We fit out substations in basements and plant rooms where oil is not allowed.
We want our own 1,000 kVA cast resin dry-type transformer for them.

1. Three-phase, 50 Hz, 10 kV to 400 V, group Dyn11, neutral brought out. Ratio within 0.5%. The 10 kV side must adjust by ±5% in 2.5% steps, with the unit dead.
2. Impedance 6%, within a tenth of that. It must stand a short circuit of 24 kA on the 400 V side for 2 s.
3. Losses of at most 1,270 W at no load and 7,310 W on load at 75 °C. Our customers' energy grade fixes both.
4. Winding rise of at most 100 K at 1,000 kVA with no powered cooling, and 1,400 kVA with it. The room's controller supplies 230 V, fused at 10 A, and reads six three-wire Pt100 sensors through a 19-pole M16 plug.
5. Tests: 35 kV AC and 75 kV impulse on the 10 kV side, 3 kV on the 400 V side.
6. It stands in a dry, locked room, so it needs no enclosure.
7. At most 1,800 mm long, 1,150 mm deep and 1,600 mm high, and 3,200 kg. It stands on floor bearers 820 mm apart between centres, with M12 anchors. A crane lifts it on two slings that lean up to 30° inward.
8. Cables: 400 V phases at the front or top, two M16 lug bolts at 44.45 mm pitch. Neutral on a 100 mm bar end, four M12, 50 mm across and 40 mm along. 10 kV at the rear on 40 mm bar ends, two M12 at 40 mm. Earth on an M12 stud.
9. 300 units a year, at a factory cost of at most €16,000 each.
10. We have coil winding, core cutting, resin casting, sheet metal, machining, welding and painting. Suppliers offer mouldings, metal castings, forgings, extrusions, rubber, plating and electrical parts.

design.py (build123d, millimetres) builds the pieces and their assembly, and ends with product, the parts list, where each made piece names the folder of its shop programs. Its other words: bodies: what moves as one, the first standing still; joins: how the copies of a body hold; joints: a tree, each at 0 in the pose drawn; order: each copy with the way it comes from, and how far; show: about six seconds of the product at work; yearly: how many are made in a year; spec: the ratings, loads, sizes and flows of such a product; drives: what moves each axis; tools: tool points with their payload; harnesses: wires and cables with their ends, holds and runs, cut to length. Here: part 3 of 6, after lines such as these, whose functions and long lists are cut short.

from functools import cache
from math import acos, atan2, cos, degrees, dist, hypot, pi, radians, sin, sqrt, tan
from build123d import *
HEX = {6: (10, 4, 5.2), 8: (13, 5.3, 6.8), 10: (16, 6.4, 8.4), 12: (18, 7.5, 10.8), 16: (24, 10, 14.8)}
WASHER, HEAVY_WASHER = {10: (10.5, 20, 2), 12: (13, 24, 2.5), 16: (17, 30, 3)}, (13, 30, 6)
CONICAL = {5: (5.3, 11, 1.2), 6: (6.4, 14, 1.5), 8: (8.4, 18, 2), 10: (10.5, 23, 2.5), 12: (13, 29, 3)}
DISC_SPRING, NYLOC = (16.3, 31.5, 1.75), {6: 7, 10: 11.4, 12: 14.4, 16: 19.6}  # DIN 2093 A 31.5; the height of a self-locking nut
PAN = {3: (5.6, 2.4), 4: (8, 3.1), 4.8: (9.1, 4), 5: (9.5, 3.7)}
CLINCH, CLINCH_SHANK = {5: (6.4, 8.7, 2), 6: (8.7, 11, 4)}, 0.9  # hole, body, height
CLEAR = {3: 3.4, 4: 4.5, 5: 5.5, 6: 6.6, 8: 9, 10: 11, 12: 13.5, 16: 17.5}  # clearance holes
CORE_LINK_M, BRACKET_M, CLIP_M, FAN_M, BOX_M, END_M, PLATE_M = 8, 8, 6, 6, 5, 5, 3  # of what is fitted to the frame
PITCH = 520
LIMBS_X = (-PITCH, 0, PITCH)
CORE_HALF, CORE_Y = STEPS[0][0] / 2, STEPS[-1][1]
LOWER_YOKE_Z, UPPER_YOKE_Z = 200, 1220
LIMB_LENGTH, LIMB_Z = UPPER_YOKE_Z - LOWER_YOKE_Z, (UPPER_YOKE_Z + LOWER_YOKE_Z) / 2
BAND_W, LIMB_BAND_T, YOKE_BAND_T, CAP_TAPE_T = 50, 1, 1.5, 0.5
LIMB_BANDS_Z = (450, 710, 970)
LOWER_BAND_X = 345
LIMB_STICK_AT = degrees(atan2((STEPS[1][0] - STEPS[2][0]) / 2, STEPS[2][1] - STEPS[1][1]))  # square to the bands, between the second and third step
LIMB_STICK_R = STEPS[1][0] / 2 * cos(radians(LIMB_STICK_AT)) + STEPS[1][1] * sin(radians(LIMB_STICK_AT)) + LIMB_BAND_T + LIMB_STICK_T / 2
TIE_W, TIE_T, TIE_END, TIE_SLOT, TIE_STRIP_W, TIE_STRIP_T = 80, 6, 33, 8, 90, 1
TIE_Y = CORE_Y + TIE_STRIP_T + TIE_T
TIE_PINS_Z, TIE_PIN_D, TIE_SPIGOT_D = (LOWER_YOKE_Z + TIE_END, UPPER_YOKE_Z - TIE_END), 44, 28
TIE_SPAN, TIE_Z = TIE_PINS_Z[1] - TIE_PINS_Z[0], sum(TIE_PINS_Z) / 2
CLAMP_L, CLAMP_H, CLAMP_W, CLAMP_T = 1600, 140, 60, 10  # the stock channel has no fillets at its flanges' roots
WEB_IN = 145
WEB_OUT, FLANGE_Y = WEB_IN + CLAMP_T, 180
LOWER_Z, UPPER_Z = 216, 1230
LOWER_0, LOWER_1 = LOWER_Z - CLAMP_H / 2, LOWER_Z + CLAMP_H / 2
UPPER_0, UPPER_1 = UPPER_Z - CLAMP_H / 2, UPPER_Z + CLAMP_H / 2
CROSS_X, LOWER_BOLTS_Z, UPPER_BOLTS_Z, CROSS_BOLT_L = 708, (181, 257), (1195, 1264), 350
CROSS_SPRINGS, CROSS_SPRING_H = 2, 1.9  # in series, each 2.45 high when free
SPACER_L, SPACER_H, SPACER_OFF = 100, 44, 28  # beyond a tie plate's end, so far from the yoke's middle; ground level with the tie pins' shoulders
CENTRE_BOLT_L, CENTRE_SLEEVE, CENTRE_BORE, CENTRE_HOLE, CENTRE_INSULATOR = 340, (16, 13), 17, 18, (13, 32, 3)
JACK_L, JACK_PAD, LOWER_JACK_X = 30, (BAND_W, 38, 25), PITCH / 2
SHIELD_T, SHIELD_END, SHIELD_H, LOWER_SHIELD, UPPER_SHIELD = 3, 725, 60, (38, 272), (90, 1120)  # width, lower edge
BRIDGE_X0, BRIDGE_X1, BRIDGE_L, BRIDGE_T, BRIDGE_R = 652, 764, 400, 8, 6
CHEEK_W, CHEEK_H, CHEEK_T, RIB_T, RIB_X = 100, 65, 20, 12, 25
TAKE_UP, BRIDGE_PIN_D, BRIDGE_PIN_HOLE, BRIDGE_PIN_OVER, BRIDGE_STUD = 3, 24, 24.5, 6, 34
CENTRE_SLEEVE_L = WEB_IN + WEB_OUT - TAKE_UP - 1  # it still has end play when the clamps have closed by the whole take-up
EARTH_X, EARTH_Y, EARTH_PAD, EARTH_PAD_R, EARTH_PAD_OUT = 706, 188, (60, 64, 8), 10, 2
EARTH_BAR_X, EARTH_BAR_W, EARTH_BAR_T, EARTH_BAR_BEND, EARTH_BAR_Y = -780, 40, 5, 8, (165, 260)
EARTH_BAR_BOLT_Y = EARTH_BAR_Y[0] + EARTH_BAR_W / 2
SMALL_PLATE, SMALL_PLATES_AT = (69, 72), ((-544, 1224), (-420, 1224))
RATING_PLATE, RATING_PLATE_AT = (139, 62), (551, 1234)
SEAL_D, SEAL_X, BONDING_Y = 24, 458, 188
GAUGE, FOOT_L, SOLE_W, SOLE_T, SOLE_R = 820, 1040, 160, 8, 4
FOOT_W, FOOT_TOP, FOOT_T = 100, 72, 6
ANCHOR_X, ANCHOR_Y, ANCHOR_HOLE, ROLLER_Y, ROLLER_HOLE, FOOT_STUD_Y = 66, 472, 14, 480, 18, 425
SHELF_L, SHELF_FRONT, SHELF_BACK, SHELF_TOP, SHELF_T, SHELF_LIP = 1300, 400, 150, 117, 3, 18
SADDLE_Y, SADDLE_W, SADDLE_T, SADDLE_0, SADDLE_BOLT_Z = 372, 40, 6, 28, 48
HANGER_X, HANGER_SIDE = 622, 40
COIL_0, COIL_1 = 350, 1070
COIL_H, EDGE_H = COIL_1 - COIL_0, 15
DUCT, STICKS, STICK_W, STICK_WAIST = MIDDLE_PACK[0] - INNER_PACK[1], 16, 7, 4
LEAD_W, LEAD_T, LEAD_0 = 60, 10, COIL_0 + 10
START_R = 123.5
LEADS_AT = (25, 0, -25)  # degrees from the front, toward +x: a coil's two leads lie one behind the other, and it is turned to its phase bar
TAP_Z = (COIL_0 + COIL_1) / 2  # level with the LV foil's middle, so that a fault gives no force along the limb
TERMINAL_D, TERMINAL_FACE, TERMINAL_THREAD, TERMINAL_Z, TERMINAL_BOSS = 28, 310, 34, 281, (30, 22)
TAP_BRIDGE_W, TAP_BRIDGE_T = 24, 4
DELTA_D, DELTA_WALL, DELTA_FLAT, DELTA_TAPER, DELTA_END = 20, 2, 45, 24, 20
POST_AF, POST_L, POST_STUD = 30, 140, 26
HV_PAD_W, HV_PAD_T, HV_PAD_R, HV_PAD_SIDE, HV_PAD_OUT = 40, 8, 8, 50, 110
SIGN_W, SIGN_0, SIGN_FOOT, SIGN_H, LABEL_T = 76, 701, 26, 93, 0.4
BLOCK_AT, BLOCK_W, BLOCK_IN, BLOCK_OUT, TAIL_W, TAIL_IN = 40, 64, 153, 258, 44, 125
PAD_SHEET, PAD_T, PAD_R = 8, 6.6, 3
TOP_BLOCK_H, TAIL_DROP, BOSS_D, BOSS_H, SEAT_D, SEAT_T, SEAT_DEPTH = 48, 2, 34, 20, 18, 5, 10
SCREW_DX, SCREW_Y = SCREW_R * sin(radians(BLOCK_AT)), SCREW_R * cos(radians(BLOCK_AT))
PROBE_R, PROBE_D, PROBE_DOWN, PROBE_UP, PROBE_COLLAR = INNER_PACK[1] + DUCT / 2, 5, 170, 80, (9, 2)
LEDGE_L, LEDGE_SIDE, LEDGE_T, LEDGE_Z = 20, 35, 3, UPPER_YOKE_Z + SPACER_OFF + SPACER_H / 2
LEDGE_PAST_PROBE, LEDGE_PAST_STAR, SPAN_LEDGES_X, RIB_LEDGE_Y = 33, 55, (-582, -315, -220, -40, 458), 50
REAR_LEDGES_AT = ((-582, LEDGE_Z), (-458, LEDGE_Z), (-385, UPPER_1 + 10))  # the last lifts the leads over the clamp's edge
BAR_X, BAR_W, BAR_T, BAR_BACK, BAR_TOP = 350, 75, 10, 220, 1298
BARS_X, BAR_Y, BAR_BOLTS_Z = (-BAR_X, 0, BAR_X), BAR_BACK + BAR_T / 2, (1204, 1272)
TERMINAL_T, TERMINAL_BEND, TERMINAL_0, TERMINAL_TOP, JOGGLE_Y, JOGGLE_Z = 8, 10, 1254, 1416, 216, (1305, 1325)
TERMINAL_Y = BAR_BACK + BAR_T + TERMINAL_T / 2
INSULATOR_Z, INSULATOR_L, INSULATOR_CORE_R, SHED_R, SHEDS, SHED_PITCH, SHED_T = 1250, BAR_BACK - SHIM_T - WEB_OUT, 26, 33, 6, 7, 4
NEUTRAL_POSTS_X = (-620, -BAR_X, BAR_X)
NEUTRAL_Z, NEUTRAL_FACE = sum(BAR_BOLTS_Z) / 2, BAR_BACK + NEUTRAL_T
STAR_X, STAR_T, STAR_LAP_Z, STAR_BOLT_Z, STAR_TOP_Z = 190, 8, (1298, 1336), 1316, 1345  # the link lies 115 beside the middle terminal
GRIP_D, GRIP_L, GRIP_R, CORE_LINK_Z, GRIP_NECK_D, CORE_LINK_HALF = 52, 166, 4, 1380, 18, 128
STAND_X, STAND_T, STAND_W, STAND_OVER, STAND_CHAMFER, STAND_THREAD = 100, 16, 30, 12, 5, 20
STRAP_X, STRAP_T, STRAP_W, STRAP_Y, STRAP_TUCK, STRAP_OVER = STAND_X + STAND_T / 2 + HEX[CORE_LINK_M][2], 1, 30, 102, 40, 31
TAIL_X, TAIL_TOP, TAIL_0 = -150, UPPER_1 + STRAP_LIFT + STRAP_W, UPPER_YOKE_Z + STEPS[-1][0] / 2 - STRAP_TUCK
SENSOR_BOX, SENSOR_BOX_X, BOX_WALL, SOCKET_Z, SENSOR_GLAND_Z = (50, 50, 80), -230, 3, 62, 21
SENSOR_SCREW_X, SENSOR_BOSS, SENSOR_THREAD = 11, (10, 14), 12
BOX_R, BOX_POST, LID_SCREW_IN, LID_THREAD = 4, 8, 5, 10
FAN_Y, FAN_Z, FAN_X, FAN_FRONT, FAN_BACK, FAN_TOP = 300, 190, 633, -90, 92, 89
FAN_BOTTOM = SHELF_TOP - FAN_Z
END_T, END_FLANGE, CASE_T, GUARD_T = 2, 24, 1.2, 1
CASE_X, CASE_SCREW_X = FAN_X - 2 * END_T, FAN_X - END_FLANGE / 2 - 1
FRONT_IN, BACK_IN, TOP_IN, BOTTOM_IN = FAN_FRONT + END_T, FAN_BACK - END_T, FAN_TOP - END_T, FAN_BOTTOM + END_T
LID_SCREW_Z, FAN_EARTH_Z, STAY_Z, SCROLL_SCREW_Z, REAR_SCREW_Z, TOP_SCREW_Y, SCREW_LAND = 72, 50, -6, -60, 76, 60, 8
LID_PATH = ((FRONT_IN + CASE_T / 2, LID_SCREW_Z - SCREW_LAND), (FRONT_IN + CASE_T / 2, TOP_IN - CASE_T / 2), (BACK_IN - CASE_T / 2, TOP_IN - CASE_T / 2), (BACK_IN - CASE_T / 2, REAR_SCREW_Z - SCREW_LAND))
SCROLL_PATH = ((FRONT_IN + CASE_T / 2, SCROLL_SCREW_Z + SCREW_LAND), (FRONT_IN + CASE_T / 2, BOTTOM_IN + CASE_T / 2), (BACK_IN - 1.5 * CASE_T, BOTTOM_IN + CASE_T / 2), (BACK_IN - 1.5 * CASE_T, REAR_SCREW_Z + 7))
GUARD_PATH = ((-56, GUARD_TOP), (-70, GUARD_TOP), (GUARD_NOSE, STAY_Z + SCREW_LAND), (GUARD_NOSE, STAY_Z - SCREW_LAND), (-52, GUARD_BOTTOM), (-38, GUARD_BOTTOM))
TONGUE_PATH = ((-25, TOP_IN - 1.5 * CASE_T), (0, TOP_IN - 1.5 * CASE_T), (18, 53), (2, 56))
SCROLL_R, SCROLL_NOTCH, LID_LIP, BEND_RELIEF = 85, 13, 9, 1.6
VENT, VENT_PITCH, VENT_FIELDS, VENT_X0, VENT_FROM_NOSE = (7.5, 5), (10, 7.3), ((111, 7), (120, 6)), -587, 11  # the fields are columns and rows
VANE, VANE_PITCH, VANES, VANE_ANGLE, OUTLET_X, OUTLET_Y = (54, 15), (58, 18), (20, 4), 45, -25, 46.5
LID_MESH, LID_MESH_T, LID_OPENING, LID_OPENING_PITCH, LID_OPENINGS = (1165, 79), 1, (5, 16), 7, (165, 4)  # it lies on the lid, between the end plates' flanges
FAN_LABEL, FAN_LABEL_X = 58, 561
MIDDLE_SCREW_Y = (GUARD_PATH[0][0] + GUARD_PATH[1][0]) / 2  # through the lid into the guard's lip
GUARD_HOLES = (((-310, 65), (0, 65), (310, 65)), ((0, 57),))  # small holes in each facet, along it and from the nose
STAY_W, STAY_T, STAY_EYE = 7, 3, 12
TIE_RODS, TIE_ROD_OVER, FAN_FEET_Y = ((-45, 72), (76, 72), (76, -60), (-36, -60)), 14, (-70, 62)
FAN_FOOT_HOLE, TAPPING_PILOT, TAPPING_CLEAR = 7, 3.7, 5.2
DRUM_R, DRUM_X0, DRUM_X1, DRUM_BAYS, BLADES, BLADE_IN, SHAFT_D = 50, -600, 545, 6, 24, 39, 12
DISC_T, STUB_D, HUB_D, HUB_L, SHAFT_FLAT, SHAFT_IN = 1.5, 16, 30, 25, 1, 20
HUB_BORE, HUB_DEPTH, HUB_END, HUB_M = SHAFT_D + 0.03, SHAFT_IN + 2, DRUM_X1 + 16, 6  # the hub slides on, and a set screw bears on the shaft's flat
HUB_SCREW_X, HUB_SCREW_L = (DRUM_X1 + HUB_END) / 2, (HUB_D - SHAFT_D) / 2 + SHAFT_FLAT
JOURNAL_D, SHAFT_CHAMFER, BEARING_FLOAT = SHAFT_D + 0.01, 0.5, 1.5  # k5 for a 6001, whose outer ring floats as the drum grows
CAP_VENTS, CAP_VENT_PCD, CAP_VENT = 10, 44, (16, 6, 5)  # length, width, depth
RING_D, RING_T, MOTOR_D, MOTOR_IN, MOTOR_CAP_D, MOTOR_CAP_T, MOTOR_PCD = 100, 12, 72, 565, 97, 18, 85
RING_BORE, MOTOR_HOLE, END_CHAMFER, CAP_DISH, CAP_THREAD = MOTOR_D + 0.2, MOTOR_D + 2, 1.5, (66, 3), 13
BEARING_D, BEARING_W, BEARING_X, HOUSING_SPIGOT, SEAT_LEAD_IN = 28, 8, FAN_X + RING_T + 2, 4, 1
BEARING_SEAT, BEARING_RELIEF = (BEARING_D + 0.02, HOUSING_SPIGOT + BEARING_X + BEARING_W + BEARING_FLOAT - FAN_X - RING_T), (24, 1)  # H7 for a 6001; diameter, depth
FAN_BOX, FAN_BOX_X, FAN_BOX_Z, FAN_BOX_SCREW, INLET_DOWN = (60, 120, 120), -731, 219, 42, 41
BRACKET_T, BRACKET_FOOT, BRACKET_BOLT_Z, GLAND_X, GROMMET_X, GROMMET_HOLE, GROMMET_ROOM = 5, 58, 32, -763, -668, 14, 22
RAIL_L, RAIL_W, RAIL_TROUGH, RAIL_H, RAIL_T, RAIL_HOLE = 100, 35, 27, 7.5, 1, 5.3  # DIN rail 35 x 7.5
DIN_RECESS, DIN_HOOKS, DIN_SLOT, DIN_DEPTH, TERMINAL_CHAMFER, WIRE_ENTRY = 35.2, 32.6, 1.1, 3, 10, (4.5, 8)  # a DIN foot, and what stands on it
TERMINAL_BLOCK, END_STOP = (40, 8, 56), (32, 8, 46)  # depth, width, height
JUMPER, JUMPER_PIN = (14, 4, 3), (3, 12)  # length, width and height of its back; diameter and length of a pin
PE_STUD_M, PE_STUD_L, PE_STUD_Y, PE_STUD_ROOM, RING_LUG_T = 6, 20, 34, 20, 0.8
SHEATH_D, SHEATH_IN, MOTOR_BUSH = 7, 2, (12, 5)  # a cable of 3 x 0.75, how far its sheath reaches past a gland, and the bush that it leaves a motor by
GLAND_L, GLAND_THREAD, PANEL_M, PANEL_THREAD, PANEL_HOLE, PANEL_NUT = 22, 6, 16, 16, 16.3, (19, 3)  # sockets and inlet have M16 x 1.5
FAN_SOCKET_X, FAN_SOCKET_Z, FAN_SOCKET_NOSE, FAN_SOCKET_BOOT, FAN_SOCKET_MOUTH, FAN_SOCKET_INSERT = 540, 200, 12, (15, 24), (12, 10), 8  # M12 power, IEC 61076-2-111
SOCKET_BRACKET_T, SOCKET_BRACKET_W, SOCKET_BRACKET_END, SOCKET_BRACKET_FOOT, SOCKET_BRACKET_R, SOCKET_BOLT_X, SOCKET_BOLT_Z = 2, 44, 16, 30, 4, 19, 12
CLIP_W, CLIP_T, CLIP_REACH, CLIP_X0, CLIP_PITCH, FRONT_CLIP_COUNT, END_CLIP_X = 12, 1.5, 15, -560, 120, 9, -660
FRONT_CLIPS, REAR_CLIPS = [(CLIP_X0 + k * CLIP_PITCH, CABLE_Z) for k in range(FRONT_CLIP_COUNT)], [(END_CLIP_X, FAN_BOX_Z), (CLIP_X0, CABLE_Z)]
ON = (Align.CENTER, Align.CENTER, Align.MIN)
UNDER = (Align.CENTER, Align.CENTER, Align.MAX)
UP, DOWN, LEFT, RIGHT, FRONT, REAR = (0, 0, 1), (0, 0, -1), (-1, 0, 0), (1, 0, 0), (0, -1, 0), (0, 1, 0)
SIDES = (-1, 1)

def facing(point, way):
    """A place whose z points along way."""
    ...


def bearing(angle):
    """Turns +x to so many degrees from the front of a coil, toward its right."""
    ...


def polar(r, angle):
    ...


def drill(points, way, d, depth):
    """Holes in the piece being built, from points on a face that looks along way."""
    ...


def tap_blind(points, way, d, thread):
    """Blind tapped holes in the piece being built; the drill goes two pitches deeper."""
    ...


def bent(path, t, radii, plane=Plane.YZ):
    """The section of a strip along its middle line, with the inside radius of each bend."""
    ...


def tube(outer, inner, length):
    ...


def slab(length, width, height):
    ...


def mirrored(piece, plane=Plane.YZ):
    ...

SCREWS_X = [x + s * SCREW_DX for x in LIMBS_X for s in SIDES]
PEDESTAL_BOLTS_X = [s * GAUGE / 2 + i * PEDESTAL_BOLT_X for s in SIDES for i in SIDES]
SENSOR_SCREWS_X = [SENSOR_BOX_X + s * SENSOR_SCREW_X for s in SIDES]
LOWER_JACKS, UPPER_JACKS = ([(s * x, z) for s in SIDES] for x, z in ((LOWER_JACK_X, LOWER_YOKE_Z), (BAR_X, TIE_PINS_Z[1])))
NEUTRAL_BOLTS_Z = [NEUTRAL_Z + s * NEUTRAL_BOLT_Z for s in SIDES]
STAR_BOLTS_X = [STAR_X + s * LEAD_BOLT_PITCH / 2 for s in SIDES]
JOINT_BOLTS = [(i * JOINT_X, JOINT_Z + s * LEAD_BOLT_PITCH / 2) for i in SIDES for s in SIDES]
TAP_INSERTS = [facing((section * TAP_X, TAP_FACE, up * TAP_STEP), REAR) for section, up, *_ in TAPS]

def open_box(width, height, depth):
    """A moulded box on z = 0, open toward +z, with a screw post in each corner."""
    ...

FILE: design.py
def lid_screws(width, height, z):
    return [(i * (width / 2 - LID_SCREW_IN), j * (height / 2 - LID_SCREW_IN), z) for i in SIDES for j in SIDES]


@cache
def make_box_lid(width, height):
    with BuildPart() as lid:
        with BuildSketch():
            RectangleRounded(width, height, BOX_R)
        extrude(amount=-BOX_WALL)
        drill(lid_screws(width, height, 0), UP, CLEAR[3], BOX_WALL)
    return lid.part


@cache
def make_sensor_box():
    """Its lid is toward the rear, and +y is down."""
    width, depth, height = SENSOR_BOX
    shell = open_box(width, height, depth)
    with BuildPart() as box:
        add(shell)
        with Locations(*[facing((x - SENSOR_BOX_X, height / 2, depth / 2), FRONT) for x in SENSOR_SCREWS_X]):
            Cylinder(SENSOR_BOSS[0] / 2, SENSOR_BOSS[1], align=ON)
        drill([(x - SENSOR_BOX_X, height / 2, depth / 2) for x in SENSOR_SCREWS_X], REAR, BOX_M, SENSOR_THREAD)
        drill([(0, height / 2 - SOCKET_Z, 0)], DOWN, PANEL_HOLE, BOX_WALL)
        drill([(-width / 2, height / 2 - SENSOR_GLAND_Z, depth / 2)], LEFT, 20, BOX_WALL)
    return box.part


@cache
def make_panel_socket():
    with BuildPart() as socket:
        Cylinder(19 / 2, 3, align=ON)
        Cylinder(PANEL_M / 2, PANEL_THREAD, align=UNDER)
        drill([(0, 0, 3)], UP, 11, 9)
    return socket.part


@cache
def make_socket_nut():
    """It fixes a socket that has its wires on, and so can't be turned"""
    with BuildPart() as nut:
        with BuildSketch():
            RegularPolygon(PANEL_NUT[0] / 2, 6, major_radius=False)
        extrude(amount=PANEL_NUT[1])
        Hole(PANEL_M / 2)
    return nut.part


@cache
def make_fan_socket():
    """It is moulded onto its cable, and goes through its bracket from behind; z = 0 is its shoulder"""
    with BuildPart() as socket:
        with BuildSketch():
            RegularPolygon(PANEL_NUT[0] / 2, 6, major_radius=False)
        extrude(amount=-PANEL_NUT[1])
        Cylinder(FAN_SOCKET_BOOT[0] / 2, FAN_SOCKET_BOOT[1], align=UNDER)
        Cylinder(PANEL_M / 2, FAN_SOCKET_NOSE, align=ON)
        drill([(0, 0, FAN_SOCKET_NOSE)], UP, *FAN_SOCKET_MOUTH)
        Cylinder(FAN_SOCKET_INSERT / 2, FAN_SOCKET_NOSE, align=ON)
    return socket.part


@cache
def make_socket_bracket():
    """About the shoulder of a fan's socket, which looks along +x; its foot lies on the clamp's web"""
    t, web = SOCKET_BRACKET_T, FLANGE_Y - WEB_OUT
    section = bent(((t / 2, -SOCKET_BRACKET_END), (t / 2, web - t / 2), (SOCKET_BRACKET_FOOT, web - t / 2)), t, (t,), Plane.XY)
    with BuildPart() as bracket:
        extrude(section, amount=SOCKET_BRACKET_W / 2, both=True)
        fillet(bracket.edges().filter_by(Axis.X).group_by(Axis.Y)[0] + bracket.edges().filter_by(Axis.Y).group_by(Axis.X)[-1], SOCKET_BRACKET_R)
        drill([(0, 0, 0)], LEFT, PANEL_HOLE, t)
        drill([(SOCKET_BOLT_X, web, s * SOCKET_BOLT_Z) for s in SIDES], REAR, CLEAR[CLIP_M], t)
    return bracket.part


@cache
def make_gland(d, bore):
    """Drawn tight, with its seal closed on the cable."""
    with BuildPart() as gland:
        with BuildSketch():
            RegularPolygon((d + 3) / 2, 6, major_radius=False)
        extrude(amount=3.5)
        Cylinder(d / 2 + 1, GLAND_L, align=ON)
        fillet(gland.edges().sort_by(Axis.Z)[-1], 2.5)
        Cylinder(d / 2, GLAND_THREAD, align=UNDER)
        Hole(bore / 2)
    return gland.part


@cache
def make_grommet():
    with BuildPart() as grommet:
        Cylinder(GROMMET_HOLE / 2 + 2, 2, align=ON)
        Cylinder(GROMMET_HOLE / 2, CLAMP_T, align=UNDER)
        with Locations((0, 0, -CLAMP_T)):
            Cone(GROMMET_HOLE / 2 - 1, GROMMET_HOLE / 2 + 0.8, BRACKET_T + 1, align=UNDER)  # the cone passes through the bracket's hole too, clear of its edge
        Hole(SHEATH_D / 2)  # stretched over its cable, which it grips
    return grommet.part


@cache
def make_cable_clip():
    """A P-clip about its screw, with the loop toward -y"""
    loop = (-CLIP_REACH, SHEATH_D / 2 + CLIP_T)
    with BuildPart() as clip:
        with BuildSketch(Plane.YZ):
            with Locations((-CLIP_REACH, 0)):
                Rectangle(CLIP_REACH + CLIP_W / 2, 2 * CLIP_T, align=(Align.MIN, Align.MIN))
            with Locations(loop):
                Circle(SHEATH_D / 2 + CLIP_T)
                Circle(SHEATH_D / 2, mode=Mode.SUBTRACT)
        extrude(amount=CLIP_W / 2, both=True)
        drill([(0, 0, 0)], DOWN, CLEAR[CLIP_M], 2 * CLIP_T)
    return clip.part


@cache
def make_fan_box():
    """Its lid is toward the left; x runs across the clamps and +y is down."""
    depth, width, height = FAN_BOX
    shell, glands = open_box(width, height, depth), FAN_BOX_X - GLAND_X
    with BuildPart() as box:
        add(shell)
        drill([(s * FAN_BOX_SCREW, 0, 0) for s in SIDES], DOWN, CLEAR[BOX_M], BOX_WALL)
        drill([(PE_STUD_Y, INLET_DOWN, 0)], DOWN, PE_STUD_ROOM, BOX_WALL)
        drill([(width / 2, 0, glands)], RIGHT, 16, width)
        drill([(-width / 2, INLET_DOWN, glands)], LEFT, 16, BOX_WALL)
    return box.part


@cache
def make_box_bracket():
    x, y = FAN_BOX_X + BRACKET_T / 2, WEB_IN - BRACKET_T / 2
    section = bent(((x, -FAN_BOX[1] / 2), (x, y), (FAN_BOX_X - BRACKET_FOOT, y)), BRACKET_T, (BRACKET_T,), Plane.XY)
    with BuildPart() as bracket:
        extrude(section, amount=FAN_BOX[2] / 2, both=True)
        drill([(FAN_BOX_X, s * FAN_BOX_SCREW, 0) for s in SIDES], LEFT, BOX_M, BRACKET_T)
        drill([(FAN_BOX_X, PE_STUD_Y, -INLET_DOWN)], LEFT, PE_STUD_M, BRACKET_T)
        drill([(GLAND_X, WEB_IN, s * BRACKET_BOLT_Z) for s in SIDES], REAR, CLEAR[BRACKET_M], BRACKET_T)
        drill([(GLAND_X, WEB_IN, 0)], REAR, GROMMET_ROOM, BRACKET_T)
    return bracket.part


@cache
def make_din_rail():
    lip, wall = RAIL_W / 2, RAIL_TROUGH / 2
    half = [(wall, 0), (wall, RAIL_H - RAIL_T), (lip, RAIL_H - RAIL_T), (lip, RAIL_H), (wall - RAIL_T, RAIL_H), (wall - RAIL_T, RAIL_T)]
    with BuildPart() as rail:
        with BuildSketch(Plane.YZ):
            Polygon(*half, *[(-y, z) for y, z in half[::-1]], align=None)
        extrude(amount=RAIL_L / 2, both=True)
        drill([(s * FAN_BOX_SCREW, 0, RAIL_T) for s in SIDES], UP, RAIL_HOLE, RAIL_T)
    return rail.part


@cache
def make_rail_block(depth, width, height):
    """z = 0 is the floor of its DIN foot."""
    with BuildPart() as block:
        with Locations((0, 0, -DIN_DEPTH)):
            Box(width, height, depth + DIN_DEPTH, align=ON)
        chamfer(block.edges().filter_by(Axis.X).group_by(Axis.Z)[-1], TERMINAL_CHAMFER)
        Box(width, DIN_RECESS, DIN_SLOT, align=UNDER, mode=Mode.SUBTRACT)
        Box(width, DIN_HOOKS, DIN_DEPTH, align=UNDER, mode=Mode.SUBTRACT)
    return block.part


@cache
def make_rail_terminal():
    depth, _, height = TERMINAL_BLOCK
    block = make_rail_block(*TERMINAL_BLOCK)
    with BuildPart() as terminal:
        add(block)
        for way in (FRONT, REAR):
            drill([(0, way[1] * height / 2, depth / 2)], way, *WIRE_ENTRY)
        drill([(0, 0, depth)], UP, *JUMPER_PIN)
    return terminal.part


@cache
def make_terminal_jumper():
    with BuildPart() as jumper:
        Box(*JUMPER, align=ON)
        with GridLocations(TERMINAL_BLOCK[1], 0, 2, 1):
            Cylinder(JUMPER_PIN[0] / 2, JUMPER_PIN[1], align=UNDER)
        chamfer(jumper.edges().group_by(Axis.Z)[0], JUMPER_PIN[0] / 6)
    return jumper.part


# ---------------------------------------------------------------- fans

MOTOR_SCREWS = [polar(MOTOR_PCD / 2, 90 + 120 * k) for k in range(3)]
FRONT_SCREWS_Z = (LID_SCREW_Z, STAY_Z, SCROLL_SCREW_Z)


@cache
def make_motor_end_plate():
    web, tip, fold = FAN_X - END_T / 2, FAN_X - END_FLANGE, 2 * END_T
    (y0, y1), (z0, z1) = (FAN_FRONT + END_T / 2, FAN_BACK - END_T / 2), (FAN_BOTTOM + END_T / 2, FAN_TOP - END_T / 2)
    sides = bent(((tip, y0), (web, y0), (web, y1), (tip, y1)), END_T, (END_T, END_T), Plane.XY.offset(FAN_BOTTOM + fold))
    ends = bent(((tip, z0), (web, z0), (web, z1), (tip, z1)), END_T, (END_T, END_T), Plane.XZ.offset(-FAN_FRONT - fold))
    with BuildPart() as plate:
        extrude(sides, amount=FAN_TOP - FAN_BOTTOM - 2 * fold, dir=UP)
        extrude(ends, amount=FAN_BACK - FAN_FRONT - 2 * fold, dir=REAR)
        drill([(FAN_X, 0, 0)], RIGHT, MOTOR_HOLE, END_T)
        drill([(FAN_X, *p) for p in MOTOR_SCREWS], RIGHT, CLEAR[END_M], END_T)
        drill([(FAN_X, *p) for p in TIE_RODS], RIGHT, CLEAR[FAN_M], END_T)
        drill([(CASE_SCREW_X, FAN_FRONT, z) for z in FRONT_SCREWS_Z], FRONT, TAPPING_CLEAR, END_T)
        drill([(CASE_SCREW_X, FAN_FRONT, FAN_EARTH_Z)], FRONT, CLINCH[END_M][0], END_T)
        drill([(CASE_SCREW_X, FAN_BACK, REAR_SCREW_Z)], REAR, TAPPING_CLEAR, END_T)
        drill([(CASE_SCREW_X, TOP_SCREW_Y, FAN_TOP)], UP, TAPPING_CLEAR, END_T)
        drill([(CASE_SCREW_X, y, FAN_BOTTOM) for y in FAN_FEET_Y], DOWN, CLINCH[FAN_M][0], END_T)
    return plate.part


@cache
def make_bearing_end_plate():
    return mirrored(make_motor_end_plate())


def trim_to_ears(z0, z1):
    """Cuts the front fold away between the end plates' flanges, from z0 to z1, with a relief behind the bend."""
    with Locations((0, FRONT_IN, z0)):
        Box(2 * (FAN_X - END_FLANGE), 2 * CASE_T + BEND_RELIEF, z1 - z0, align=(Align.CENTER, Align.MIN, Align.MIN), mode=Mode.SUBTRACT)


def plain_lid():
    section = bent(LID_PATH, CASE_T, (CASE_T, CASE_T))
    with BuildPart() as lid:
        extrude(section, amount=CASE_X, both=True)
        trim_to_ears(0, TOP_IN - LID_LIP)
        drill([(s * CASE_SCREW_X, FRONT_IN, LID_SCREW_Z) for s in SIDES], FRONT, TAPPING_PILOT, CASE_T)
        drill([(s * CASE_SCREW_X, TOP_SCREW_Y, TOP_IN) for s in SIDES], UP, TAPPING_PILOT, CASE_T)
        drill([(s * CASE_SCREW_X, BACK_IN, REAR_SCREW_Z) for s in SIDES], REAR, TAPPING_CLEAR, CASE_T)
        drill([(0, MIDDLE_SCREW_Y, TOP_IN)], UP, TAPPING_CLEAR, CASE_T)
    return lid.part


@cache
def make_fan_lid():
    sheet, (width, length) = plain_lid(), VANE
    run, drop = polar(length, VANE_ANGLE)
    vane = bent(((length / 2 + CASE_T, 0), (length / 2, 0), (length / 2 - run, -drop)), CASE_T, (CASE_T / 2,))
    with BuildPart() as tab:
        extrude(vane, amount=width / 2, both=True)
    with BuildPart() as lid:
        add(sheet)
        with Locations((OUTLET_X, OUTLET_Y, TOP_IN - CASE_T / 2)), GridLocations(*VANE_PITCH, *VANES):
            with Locations((0, CASE_T / 2)):
                Box(width, length + CASE_T, CASE_T, mode=Mode.SUBTRACT)
            add(tab.part)
    return lid.part


@cache
def make_lid_mesh():
    """Keeps fingers off the drum. Its long bars lie on the lid's lands between the rows of vanes"""
    with BuildPart() as mesh:
        Box(*LID_MESH, LID_MESH_T, align=ON)
        with BuildSketch(), GridLocations(LID_OPENING_PITCH, VANE_PITCH[1], *LID_OPENINGS):
            Rectangle(*LID_OPENING)
        extrude(amount=LID_MESH_T, mode=Mode.SUBTRACT)
    return mesh.part


@cache
def make_fan_scroll():
    section = bent(SCROLL_PATH, CASE_T, (CASE_T, SCROLL_R))
    with BuildPart() as scroll:
        extrude(section, amount=CASE_X, both=True)
        trim_to_ears(BOTTOM_IN, 0)
        with BuildSketch(Plane.XY.offset(BOTTOM_IN)):
            with Locations((0, FAN_FEET_Y[0])), GridLocations(2 * CASE_X, 0, 2, 1):
                SlotOverall(2 * (CASE_X - CASE_SCREW_X) + SCROLL_NOTCH, SCROLL_NOTCH)  # round the clinch nuts
        extrude(amount=CASE_T, mode=Mode.SUBTRACT)
        drill([(s * CASE_SCREW_X, FRONT_IN, SCROLL_SCREW_Z) for s in SIDES], FRONT, TAPPING_PILOT, CASE_T)
        drill([(s * CASE_SCREW_X, BACK_IN - CASE_T, REAR_SCREW_Z) for s in SIDES], REAR, TAPPING_PILOT, CASE_T)
    return scroll.part


@cache
def make_fan_tongue():
    section = bent(TONGUE_PATH, CASE_T, (CASE_T, CASE_T))
    with BuildPart() as tongue:
        extrude(section, amount=-DRUM_X0, both=True)
    return tongue.part


def guard_facet(nose, far):
    """The outside of a facet of the guard: x along the fan, y away from the nose."""
    a, b = Vector(0, *GUARD_PATH[nose]), Vector(0, *GUARD_PATH[far])
    way = (b - a).normalized()
    along = Vector(1 if way.Z > 0 else -1, 0, 0)
    out = along.cross(way)
    return Plane(a + out * (GUARD_T / 2), x_dir=along, z_dir=out)


GUARD_FACETS = (guard_facet(2, 1), guard_facet(3, 4))
VENT_MIDDLES = [Location(facet) * Pos(facet.x_dir.X * (VENT_X0 + (columns - 1) * VENT_PITCH[0] / 2), VENT_FROM_NOSE + (rows - 1) * VENT_PITCH[1] / 2)
                for facet, (columns, rows) in zip(GUARD_FACETS, VENT_FIELDS)]


def plain_guard():
    section = bent(GUARD_PATH, GUARD_T, (1.5 * GUARD_T,) * 4)
    with BuildPart() as guard:
        extrude(section, amount=CASE_X, both=True)
        drill([(s * CASE_SCREW_X, FRONT_IN, STAY_Z) for s in SIDES], FRONT, TAPPING_PILOT, GUARD_T)
        drill([(0, MIDDLE_SCREW_Y, TOP_IN - CASE_T)], UP, TAPPING_PILOT, GUARD_T)
        for facet, holes in zip(GUARD_FACETS, GUARD_HOLES):
            with Locations(facet), Locations(*holes):
                Cylinder(TAPPING_PILOT / 2, 3 * GUARD_T, mode=Mode.SUBTRACT)
    return guard.part


@cache
def make_fan_guard():
    sheet = plain_guard()
    with BuildPart() as guard:
        add(sheet)
        for middle, field in zip(VENT_MIDDLES, VENT_FIELDS):
            with BuildSketch(Plane(middle).offset(GUARD_T)), GridLocations(*VENT_PITCH, *field):
                SlotOverall(*VENT)
        extrude(amount=-3 * GUARD_T, mode=Mode.SUBTRACT)
    return guard.part


@cache
def make_guard_stay():
    with BuildPart() as stay:
        with BuildSketch():
            Rectangle(2 * CASE_SCREW_X, STAY_W)
            with GridLocations(2 * CASE_SCREW_X, 0, 2, 1):
                Circle(STAY_EYE / 2)
                Circle(TAPPING_CLEAR / 2, mode=Mode.SUBTRACT)
        extrude(amount=STAY_T)
    return stay.part


@cache
def make_fan_label():
    return slab(FAN_LABEL, FAN_LABEL, LABEL_T)


@cache
def make_end_ring():
    with BuildPart() as spacer:
        Cylinder(RING_D / 2, RING_T, align=ON)
        chamfer(spacer.edges().sort_by(Axis.Z)[-1], END_CHAMFER)
        Hole(RING_BORE / 2)
        drill([(*p, RING_T) for p in MOTOR_SCREWS], UP, CLEAR[END_M], RING_T)
    return spacer.part


def end_cap(spigot):
    """A dished cap on z = 0, with a spigot that centres it in the end ring."""
    with BuildPart() as cap:
        Cylinder(MOTOR_CAP_D / 2, MOTOR_CAP_T, align=ON)
        chamfer(cap.edges().sort_by(Axis.Z)[-1], END_CHAMFER)
        Cylinder(MOTOR_D / 2, spigot, align=UNDER)
        drill([(0, 0, MOTOR_CAP_T)], UP, *CAP_DISH)
        tap_blind([(*p, 0) for p in MOTOR_SCREWS], DOWN, END_M, CAP_THREAD)
    return cap.part


@cache
def make_bearing_housing():
    cap = end_cap(HOUSING_SPIGOT)
    with BuildPart() as housing:
        add(cap)
        drill([(0, 0, -HOUSING_SPIGOT)], DOWN, *BEARING_SEAT)
        chamfer(housing.edges().group_by(Axis.Z)[0].sort_by(SortBy.RADIUS)[0], SEAT_LEAD_IN)
        drill([(0, 0, BEARING_SEAT[1] - HOUSING_SPIGOT)], DOWN, *BEARING_RELIEF)
    return housing.part


@cache
def make_motor_case():
    length = FAN_X + RING_T - MOTOR_IN
    cap = end_cap(length)
    with BuildPart() as case:
        add(cap)
        with BuildSketch(Plane.XY.offset(MOTOR_CAP_T - CAP_DISH[1])):
            with PolarLocations(CAP_VENT_PCD / 2, CAP_VENTS):
                SlotOverall(*CAP_VENT[:2])
        extrude(amount=-CAP_VENT[2], mode=Mode.SUBTRACT)
        drill([(0, 0, -length)], DOWN, SHAFT_D + 0.1, length)
        # The bush that grips its lead, on the side toward the clamp
        with Locations(facing((MOTOR_CAP_D / 2, 0, MOTOR_CAP_T / 2), RIGHT)):
            Cylinder(MOTOR_BUSH[0] / 2, 2 * MOTOR_BUSH[1])
    return case.part


@cache
def make_motor_shaft():
    length = FAN_X + RING_T - HUB_END + SHAFT_IN
    with BuildPart() as shaft:
        Cylinder(SHAFT_D / 2, length, align=UNDER)
        chamfer(shaft.edges().sort_by(Axis.Z)[0], SHAFT_CHAMFER)
        with Locations((SHAFT_D / 2 - SHAFT_FLAT, 0, -length)):
            Box(SHAFT_D, SHAFT_D, SHAFT_IN, align=(Align.MIN, Align.CENTER, Align.MIN), mode=Mode.SUBTRACT)
    return shaft.part


@cache
def make_fan_drum():
    """Along z: forward-curved blades between discs, a stub shaft at one end and a hub with a set screw at the other"""
    bay = (DRUM_X1 - DRUM_X0 - DISC_T) / DRUM_BAYS
    with BuildSketch() as blade:
        with BuildLine():
            root, tip = polar(BLADE_IN, 0), polar(DRUM_R - 1, 7)
            ThreePointArc(root, polar(BLADE_IN + 6, 1.5), tip)
            ThreePointArc(polar(BLADE_IN, 1), polar(BLADE_IN + 6, 2.5), polar(DRUM_R - 1, 8))
            Line(root, polar(BLADE_IN, 1))
            Line(tip, polar(DRUM_R - 1, 8))
        make_face()
    with BuildPart() as drum:
        with BuildSketch(Plane.XY.offset(DRUM_X0)), PolarLocations(0, BLADES):
            add(blade.sketch)
        extrude(amount=DRUM_X1 - DRUM_X0, dir=UP)
        with Locations(*[(0, 0, DRUM_X0 + k * bay) for k in range(DRUM_BAYS + 1)]):
            Cylinder(DRUM_R, DISC_T, align=ON)
        with Locations((0, 0, DRUM_X0)):
            Cylinder(STUB_D / 2, DRUM_X0 + BEARING_X, align=UNDER)
            Cylinder(JOURNAL_D / 2, DRUM_X0 + BEARING_X + BEARING_W, align=UNDER)
        chamfer(drum.edges().sort_by(Axis.Z)[0], SHAFT_CHAMFER)
        with Locations((0, 0, HUB_END)):
            Cylinder(HUB_D / 2, HUB_L, align=UNDER)
        drill([(0, 0, HUB_END)], UP, HUB_BORE, HUB_DEPTH)
        drill([(HUB_D / 2, 0, HUB_SCREW_X)], RIGHT, HUB_M, HUB_D / 2)
    return drum.part


# ---------------------------------------------------------------- standard parts


@cache
def make_bolt(d, length):
    with BuildPart() as bolt:
        with BuildSketch():
            RegularPolygon(HEX[d][0] / 2, 6, major_radius=False)
        extrude(amount=HEX[d][1])
        Cone(HEX[d][0] / 2 + HEX[d][1] * 1.7, HEX[d][0] / 2 - 0.3, HEX[d][1], align=ON, mode=Mode.INTERSECT)
        Cylinder(d / 2, length, align=UNDER)
    return bolt.part


@cache
def make_nut(d, height=None):
    height = height or HEX[d][2]
    with BuildPart() as nut:
        with BuildSketch():
            RegularPolygon(HEX[d][0] / 2, 6, major_radius=False)
        extrude(amount=height)
        Cone(HEX[d][0] / 2 + height * 1.7, HEX[d][0] / 2 - 0.3, height, align=ON, mode=Mode.INTERSECT)
        Hole(d / 2)
    return nut.part


@cache
def make_nyloc(d):
    flats, _, height = HEX[d]
    plain = make_nut(d)
    with BuildPart() as nut:
        add(plain)
        with Locations((0, 0, height)):
            Cone(0.47 * flats, 0.4 * flats, NYLOC[d] - height, align=ON)
        Hole(d / 2)
    return nut.part


@cache
def make_washer(bore, outside, t):
    return tube(outside, bore, t)


@cache
def make_pan_screw(d, length):
    head, height = PAN[d]
    with BuildPart() as screw:
        Cylinder(head / 2, height, align=ON)
        fillet(screw.edges().sort_by(Axis.Z)[-1], height * 0.6)
        with BuildSketch(Plane.XY.offset(height)):
            Rectangle(head / 2, d / 5)
            Rectangle(d / 5, head / 2)
        extrude(amount=-height / 2, mode=Mode.SUBTRACT)
        Cylinder(d / 2, length, align=UNDER)
    return screw.part


@cache
def make_set_screw(d, length):
    with BuildPart() as screw:
        Cylinder(d / 2, length, align=UNDER)
        with BuildSketch():
            RegularPolygon(d / 4, 6, major_radius=False)
        extrude(amount=-d / 2, mode=Mode.SUBTRACT)
    return screw.part


@cache
def make_rod(d, length):
    with BuildPart() as rod:
        Cylinder(d / 2, length, align=UNDER)
    return rod.part


@cache
def make_clinch_nut(d):
    hole, body, height = CLINCH[d]
    with BuildPart() as nut:
        Cylinder(body / 2, height, align=ON)
        Cylinder(hole / 2, CLINCH_SHANK, align=UNDER)
        Hole(d / 2)
    return nut.part


@cache
def make_bearing_ring(outer, inner):
    return tube(outer, inner, BEARING_W)


# ---------------------------------------------------------------- places; front before rear, left before right, low before high


def each(frames, places):
    return [frame * place for frame in frames for place in places]


def lifted(places, by):
    return [place * Pos(0, 0, by) for place in places]


def slanted(a, b, y, way):
    """Midway between two points (x, z), with x along the line that joins them."""
    return Location(Plane(((a[0] + b[0]) / 2, y, (a[1] + b[1]) / 2), x_dir=(b[0] - a[0], 0, b[1] - a[1]), z_dir=way))


HERE = Pos(0, 0, 0)
TURNED = (HERE, Rot(0, 0, 180))
FEET = [Pos(s * GAUGE / 2, 0, 0) for s in SIDES]
COILS = [Pos(x, 0, 0) for x in LIMBS_X]
HV_COILS = lifted(COILS, TAP_Z)
LV_COILS = [coil * bearing(a) for coil, a in zip(COILS, LEADS_AT)]
EDGES = [Pos(0, 0, COIL_0), Pos(0, 0, COIL_1 - EDGE_H)]
BLOCKS = each(COILS, [bearing(a) for a in (-BLOCK_AT, BLOCK_AT)]) + each(COILS, [bearing(a) for a in (180 + BLOCK_AT, 180 - BLOCK_AT)])
PHASES, PACKS, STICKS_AT = "ABC", ("Inner", "Middle", "Outer"), [(k + 0.5) * 360 / STICKS for k in range(STICKS)]
LEAD_BLOCKS, STAR_BLOCKS, PROBE_Z = (1, 4), (2, 3), COIL_1 + TOP_BLOCK_H - TAIL_DROP
PADS_Z = (COIL_0 - PAD_T, COIL_1 + PAD_T - PAD_SHEET)
PLAIN_BLOCKS = [place for k, place in enumerate(BLOCKS) if k not in LEAD_BLOCKS]
SCREWS = [Pos(x, s * SCREW_Y, 0) for s in SIDES for x in SCREWS_X]
OPEN_SCREWS = [place for k, place in enumerate(SCREWS) if k not in LEAD_BLOCKS]
LEAD_SCREWS = [SCREWS[k] for k in LEAD_BLOCKS]  # a phase bar passes under the flange here, so their locknuts lie on top
BRIDGES = [Pos(s * CROSS_X, 0, UPPER_1) for s in SIDES]
FANS = [turn * Pos(0, -FAN_Y, FAN_Z) for turn in TURNED]
FAN_ENDS = (facing((-FAN_X, 0, 0), LEFT) * Rot(0, 0, 180), facing((FAN_X, 0, 0), RIGHT))
INSULATORS = [facing((x, -WEB_OUT, INSULATOR_Z), FRONT) for x in BARS_X] + [TURNED[1] * facing((-x, -WEB_OUT, INSULATOR_Z), FRONT) for x in NEUTRAL_POSTS_X]
SENSOR_FRAME = facing((SENSOR_BOX_X, FLANGE_Y - SENSOR_BOX[1] / 2, UPPER_1 + SENSOR_BOX[2] / 2), REAR)
BOX_FRAME = facing((FAN_BOX_X, 0, FAN_BOX_Z), LEFT)
RAIL_FACE = BOX_FRAME * Pos(0, 0, BOX_WALL + RAIL_H)
PE_STUD = BOX_FRAME * Pos(PE_STUD_Y, INLET_DOWN, 0)
RING_LUG_TOP = PE_STUD * Pos(0, 0, HEX[PE_STUD_M][2] + RING_LUG_T)

PAD_FACE, TOP_Z, BOTTOM_Z = TERMINAL_FACE + HV_PAD_T, TAP_Z + TERMINAL_Z, TAP_Z - TERMINAL_Z
W10, W12, W16, C8, C10, C12, DISC = WASHER[10][2], WASHER[12][2], WASHER[16][2], CONICAL[8][2], CONICAL[10][2], CONICAL[12][2], DISC_SPRING[2]

# Faces that bolts and nuts bear on
CROSS_BOLTS = [(s * CROSS_X, z) for z in (*LOWER_BOLTS_Z, UPPER_BOLTS_Z[0]) for s in SIDES]
CROSS_HEADS, CROSS_NUTS = ([facing((x, s * WEB_OUT, z), (0, s, 0)) for x, z in CROSS_BOLTS] for s in SIDES)
BRIDGE_HEADS, BRIDGE_NUTS = ([facing((i * CROSS_X, s * WEB_OUT, UPPER_BOLTS_Z[1]), (0, s, 0)) for i in SIDES] for s in SIDES)
SPRUNG_NUTS = CROSS_NUTS + BRIDGE_NUTS
CENTRE_NUTS, CENTRE_HEADS = ([facing((0, s * WEB_OUT, z), (0, s, 0)) for z in TIE_PINS_Z] for s in SIDES)
CENTRE_SPRINGS = lifted(CENTRE_HEADS, CENTRE_INSULATOR[2] + HEAVY_WASHER[2])
JACK_PADS, JACK_NUTS = ([facing((x, s * y, z), (0, s, 0)) for jacks, y in zip((LOWER_JACKS, UPPER_JACKS), faces) for s in SIDES for x, z in jacks]
                        for faces in ((CORE_Y, CORE_Y + YOKE_BAND_T), (WEB_OUT, WEB_OUT)))
JACK_TIPS = lifted(JACK_PADS, JACK_PAD[2] + SEAT_T)
PEDESTAL_HEADS = [Pos(x, s * FLANGE_Y, LOWER_0 + CLAMP_T) for s in SIDES for x in PEDESTAL_BOLTS_X]
FOOT_STUDS = each(FEET, [Pos(0, s * FOOT_STUD_Y, FOOT_TOP) for s in SIDES])
SADDLES = each(TURNED, each(FEET, [Pos(0, -SADDLE_Y, 0)]))
SADDLE_SIDES = each(SADDLES, [facing((s * FOOT_W / 2, 0, SADDLE_BOLT_Z), (s, 0, 0)) for s in SIDES])
HANGERS = each(TURNED, [Pos(s * HANGER_X, -FLANGE_Y, SHELF_TOP) for s in SIDES])
STAR_BOLTS = [(x, STAR_BOLT_Z, STAR_T) for x in STAR_BOLTS_X] + [(x, z, LEAD_T) for x, z in JOINT_BOLTS]  # and what lies behind the star lead there
STAR_HEADS = [facing((x, -START_R - LEAD_T, z), FRONT) for x, z, _ in STAR_BOLTS]
STAR_NUTS = [facing((x, t - START_R, z), REAR) for x, z, t in STAR_BOLTS]
INSULATOR_HEADS = each(INSULATORS, [facing((0, 0, -CLAMP_T), DOWN)])
TERMINAL_HEADS = [facing((x, -TERMINAL_Y - TERMINAL_T / 2, BAR_BOLTS_Z[1]), FRONT) for x in BARS_X]
BAR_HEADS = ([facing((x, -BAR_BACK - BAR_T, BAR_BOLTS_Z[0]), FRONT) for x in BARS_X]
             + [facing((x, NEUTRAL_FACE, z), REAR) for x in NEUTRAL_POSTS_X for z in BAR_BOLTS_Z])
NEUTRAL_HEADS = [facing((STAR_X, NEUTRAL_FACE + STAR_T, z), REAR) for z in NEUTRAL_BOLTS_Z]
NEUTRAL_NUTS = [facing((STAR_X, BAR_BACK, z), FRONT) for z in NEUTRAL_BOLTS_Z]
TAP_HEADS = lifted(each(HV_COILS, TAP_INSERTS[1::3]), TAP_BRIDGE_T)
SHORT_DELTAS = [((x, BOTTOM_Z), (x + PITCH, TOP_Z)) for x in LIMBS_X[:2]]  # Dyn11: the foot of A to the head of B, and of B to C
LONG_DELTA = ((-PITCH, TOP_Z), (PITCH, BOTTOM_Z))
DELTA_NUTS = ([facing((x, PAD_FACE + 2 * DELTA_WALL, z), REAR) for ends in SHORT_DELTAS for x, z in ends]
              + [facing((x, PAD_FACE + POST_L + 2 * DELTA_WALL, z), REAR) for x, z in LONG_DELTA])
BONDING_HEADS = [Pos(x, -BONDING_Y, UPPER_0 + CLAMP_T) for x in LIMBS_X]
EARTH_NUT = facing((EARTH_X, -EARTH_Y, LOWER_0), DOWN)
EARTH_BAR_SEATS = [facing((EARTH_BAR_X, EARTH_BAR_BOLT_Y, z), way) for z, way in ((LOWER_1, UP), (UPPER_0, DOWN))]
TAIL_FACE = facing((TAIL_X, STRAP_Y, TAIL_TOP - STRAP_W / 2), FRONT)
CORE_LINK_ENDS = [facing((s * (STAND_X + STAND_T / 2), FLANGE_Y, CORE_LINK_Z), (s, 0, 0)) for s in SIDES]
CASE_SCREWS = [place for s in SIDES for place in (
    *[facing((s * CASE_SCREW_X, FAN_FRONT - STAY_T * (z == STAY_Z), z), FRONT) for z in FRONT_SCREWS_Z],
    facing((s * CASE_SCREW_X, FAN_BACK, REAR_SCREW_Z), REAR), Pos(s * CASE_SCREW_X, TOP_SCREW_Y, FAN_TOP))] + [Pos(0, MIDDLE_SCREW_Y, TOP_IN)]
CLIPS = [Location(Plane((x, s * WEB_OUT, z - CLIP_REACH), x_dir=(s, 0, 0), z_dir=(0, s, 0))) for s, clips in zip(SIDES, (FRONT_CLIPS, REAR_CLIPS)) for x, z in clips]
SOCKET_BRACKETS = each(TURNED, [Pos(FAN_SOCKET_X, -FLANGE_Y, FAN_SOCKET_Z)])
FAN_SOCKETS = each(SOCKET_BRACKETS, [facing((0, 0, 0), RIGHT)])
PROBES = each(BLOCKS[:6], [Pos(PROBE_R, 0, PROBE_Z)])
# A ledge stands to the left of each probe but the first and on each side of the star lead, and others keep the ties within 150 of each other
STAR_LEDGES_X = [STAR_X + s * LEDGE_PAST_STAR for s in SIDES]
FRONT_LEDGES_AT = [(x, LEDGE_Z) for x in sorted([*[round(probe.position.X) - LEDGE_PAST_PROBE for probe in PROBES[1:]], *STAR_LEDGES_X, *SPAN_LEDGES_X], reverse=True)]
FRONT_LEDGES, REAR_LEDGES = ([Location(Plane((x, s * WEB_IN, z), x_dir=(0, -s, 0), z_dir=(s, 0, 0))) for x, z in places] for s, places in zip(SIDES, (FRONT_LEDGES_AT, REAR_LEDGES_AT)))
RIB_LEDGES = [facing((RIB_X - CROSS_X - RIB_T / 2 - LEDGE_T, s * RIB_LEDGE_Y, UPPER_1 - CHEEK_H - LEDGE_T), FRONT) for s in SIDES]  # round the rib's lower edge
ON_FRONT, ON_RIB, ON_REAR = slice(len(FRONT_LEDGES)), slice(len(FRONT_LEDGES), -len(REAR_LEDGES)), slice(-len(REAR_LEDGES), None)
FAN_FEET = each(FANS, [Pos(s * CASE_SCREW_X, y, BOTTOM_IN) for s in SIDES for y in FAN_FEET_Y])
FAN_HEADS = each(FAN_FEET, [facing((0, 0, -END_T - SHELF_T), DOWN)])
END_HEADS = each(each(FANS, FAN_ENDS), [facing((*p, -END_T), DOWN) for p in MOTOR_SCREWS])

AT = {
    # Core
    "Lower yoke": [Pos(0, 0, LOWER_YOKE_Z) * Rot(180, 0, 0)],
    "Upper yoke": [Pos(0, 0, UPPER_YOKE_Z)],
    "Outer limb": each(TURNED[::-1], [Pos(PITCH, 0, LIMB_Z)]),
    "Centre limb": [Pos(0, 0, LIMB_Z)],
    "Yoke cap": [Pos(0, 0, UPPER_YOKE_Z)],
    "Cap tape": [facing((-BAND_W / 2, 0, UPPER_YOKE_Z), RIGHT)],
    "Yoke band": [facing((s * BAR_X - BAND_W / 2, 0, UPPER_YOKE_Z), RIGHT) for s in SIDES],
    "Lower yoke band": [facing((s * LOWER_BAND_X - BAND_W / 2, 0, LOWER_YOKE_Z), RIGHT) for s in SIDES],
    "Limb band": each(COILS, [Pos(0, 0, z - BAND_W / 2) for z in LIMB_BANDS_Z]),
    "Limb stick": each(COILS, each(TURNED, [Rot(0, 0, s * LIMB_STICK_AT) * Pos(LIMB_STICK_R, 0, COIL_0) for s in SIDES])),
    "Tie strip": [facing((x, s * CORE_Y, TIE_Z), (0, s, 0)) for s in SIDES for x in LIMBS_X[::2]],
    "Centre tie strip": [facing((0, s * CORE_Y, TIE_Z), (0, s, 0)) for s in SIDES],
    "Tie plate": [facing((x, s * (TIE_Y - TIE_T), TIE_Z), (0, s, 0)) for s in SIDES for x in LIMBS_X],
    "Tie pin": [facing((x, s * WEB_IN, z), (0, -s, 0)) for z in TIE_PINS_Z for s in SIDES for x in LIMBS_X[::2]],
    "Centre pin": [facing((0, s * WEB_IN, z), (0, -s, 0)) for z in TIE_PINS_Z for s in SIDES],
    "Yoke spacer": [*[facing((x, s * WEB_IN, z), (0, -s, 0)) for z in (LOWER_YOKE_Z - SPACER_OFF, UPPER_YOKE_Z + SPACER_OFF) for s in SIDES for x in LIMBS_X[::2]],
                    facing((TAIL_X, WEB_IN, UPPER_YOKE_Z + SPACER_OFF), FRONT)],
    "Jack pad": JACK_PADS,
    "Yoke pad": lifted(FEET, FOOT_TOP),
    **{name: [facing((s * (SHIELD_END - width / 2), WEB_IN, z + SHIELD_H / 2), FRONT) for s in SIDES]
       for name, (width, z) in (("Lower shield", LOWER_SHIELD), ("Upper shield", UPPER_SHIELD))},
    # Frame
    "Lower front clamp": [Pos(0, -WEB_IN, LOWER_Z)],
    "Lower rear clamp": [Pos(0, WEB_IN, LOWER_Z)],
    "Upper front clamp": [Pos(0, -WEB_IN, UPPER_Z)],
    "Upper rear clamp": [Pos(0, WEB_IN, UPPER_Z)],
    "Painted cross bolt": lifted(CROSS_HEADS[:2], W16),
    "Cross bolt": lifted(CROSS_HEADS[2:], W16),
    "Painted cross washer": CROSS_HEADS[:2],
    "Cross washer": CROSS_HEADS[2:] + SPRUNG_NUTS,
    "Cross spring": each(SPRUNG_NUTS, [Pos(0, 0, W16 + k * CROSS_SPRING_H) for k in range(CROSS_SPRINGS)]),
    "Cross nut": lifted(SPRUNG_NUTS, W16 + CROSS_SPRINGS * CROSS_SPRING_H),
    "Centre sleeve": lifted(CENTRE_HEADS, -CENTRE_SLEEVE_L),
    "Centre insulator": CENTRE_HEADS,
    "Heavy washer": lifted(CENTRE_HEADS, CENTRE_INSULATOR[2]),
    "Centre spring": CENTRE_SPRINGS,
    "Centre bolt": lifted(CENTRE_SPRINGS, C12),
    "Centre washer": CENTRE_NUTS,
    "Centre nut": lifted(CENTRE_NUTS, W12),
    "Jack screw": lifted(JACK_TIPS, JACK_L),
    "Jack nut": JACK_NUTS,
    "Bridge plate": BRIDGES,
    "Bridge rib": each(BRIDGES, [facing((s * RIB_X - RIB_T / 2, -TAKE_UP / 2, -CHEEK_H / 2), RIGHT) for s in SIDES]),
    "Bridge cheek": lifted(BRIDGE_HEADS, -CLAMP_T),
    "Pin cheek": each(BRIDGE_NUTS, [Pos(0, 0, -CLAMP_T - TAKE_UP) * TURNED[1]]),
    "Bridge pin": lifted(BRIDGE_NUTS, -TAKE_UP),
    "Lifting lug": each(BRIDGES, [facing((0, 0, BRIDGE_T), FRONT)]),
    "Bridge bolt": lifted(BRIDGE_HEADS, W16),
    "Bridge washer": BRIDGE_HEADS,
    "Earth pad": [Pos(EARTH_X, -EARTH_Y, LOWER_0 + CLAMP_T)],
    "Earth bolt": [Pos(EARTH_X, -EARTH_Y, LOWER_0 + CLAMP_T + EARTH_PAD[2])],
    "Earth washer": [EARTH_NUT],
    "Earth nut": lifted([EARTH_NUT], C12),
    "Earth bar": [Pos(EARTH_BAR_X, 0, 0)],
    "Earth bar bolt": each(EARTH_BAR_SEATS, [facing((0, 0, -CLAMP_T), DOWN)]),
    "Earth bar washer": lifted(EARTH_BAR_SEATS, EARTH_BAR_T),
    "Earth bar nut": lifted(EARTH_BAR_SEATS, EARTH_BAR_T + C12),
    "Bonding washer": BONDING_HEADS + lifted(BONDING_HEADS, W10),
    "Bonding screw": lifted(BONDING_HEADS, 2 * W10),
    "Test seal": [facing((SEAL_X, -WEB_OUT, RATING_PLATE_AT[1]), FRONT)],
    "Data plate": [facing((x, -WEB_OUT, z), FRONT) for x, z in SMALL_PLATES_AT],
    "Rating plate": [facing((RATING_PLATE_AT[0], -WEB_OUT, RATING_PLATE_AT[1]), FRONT)],
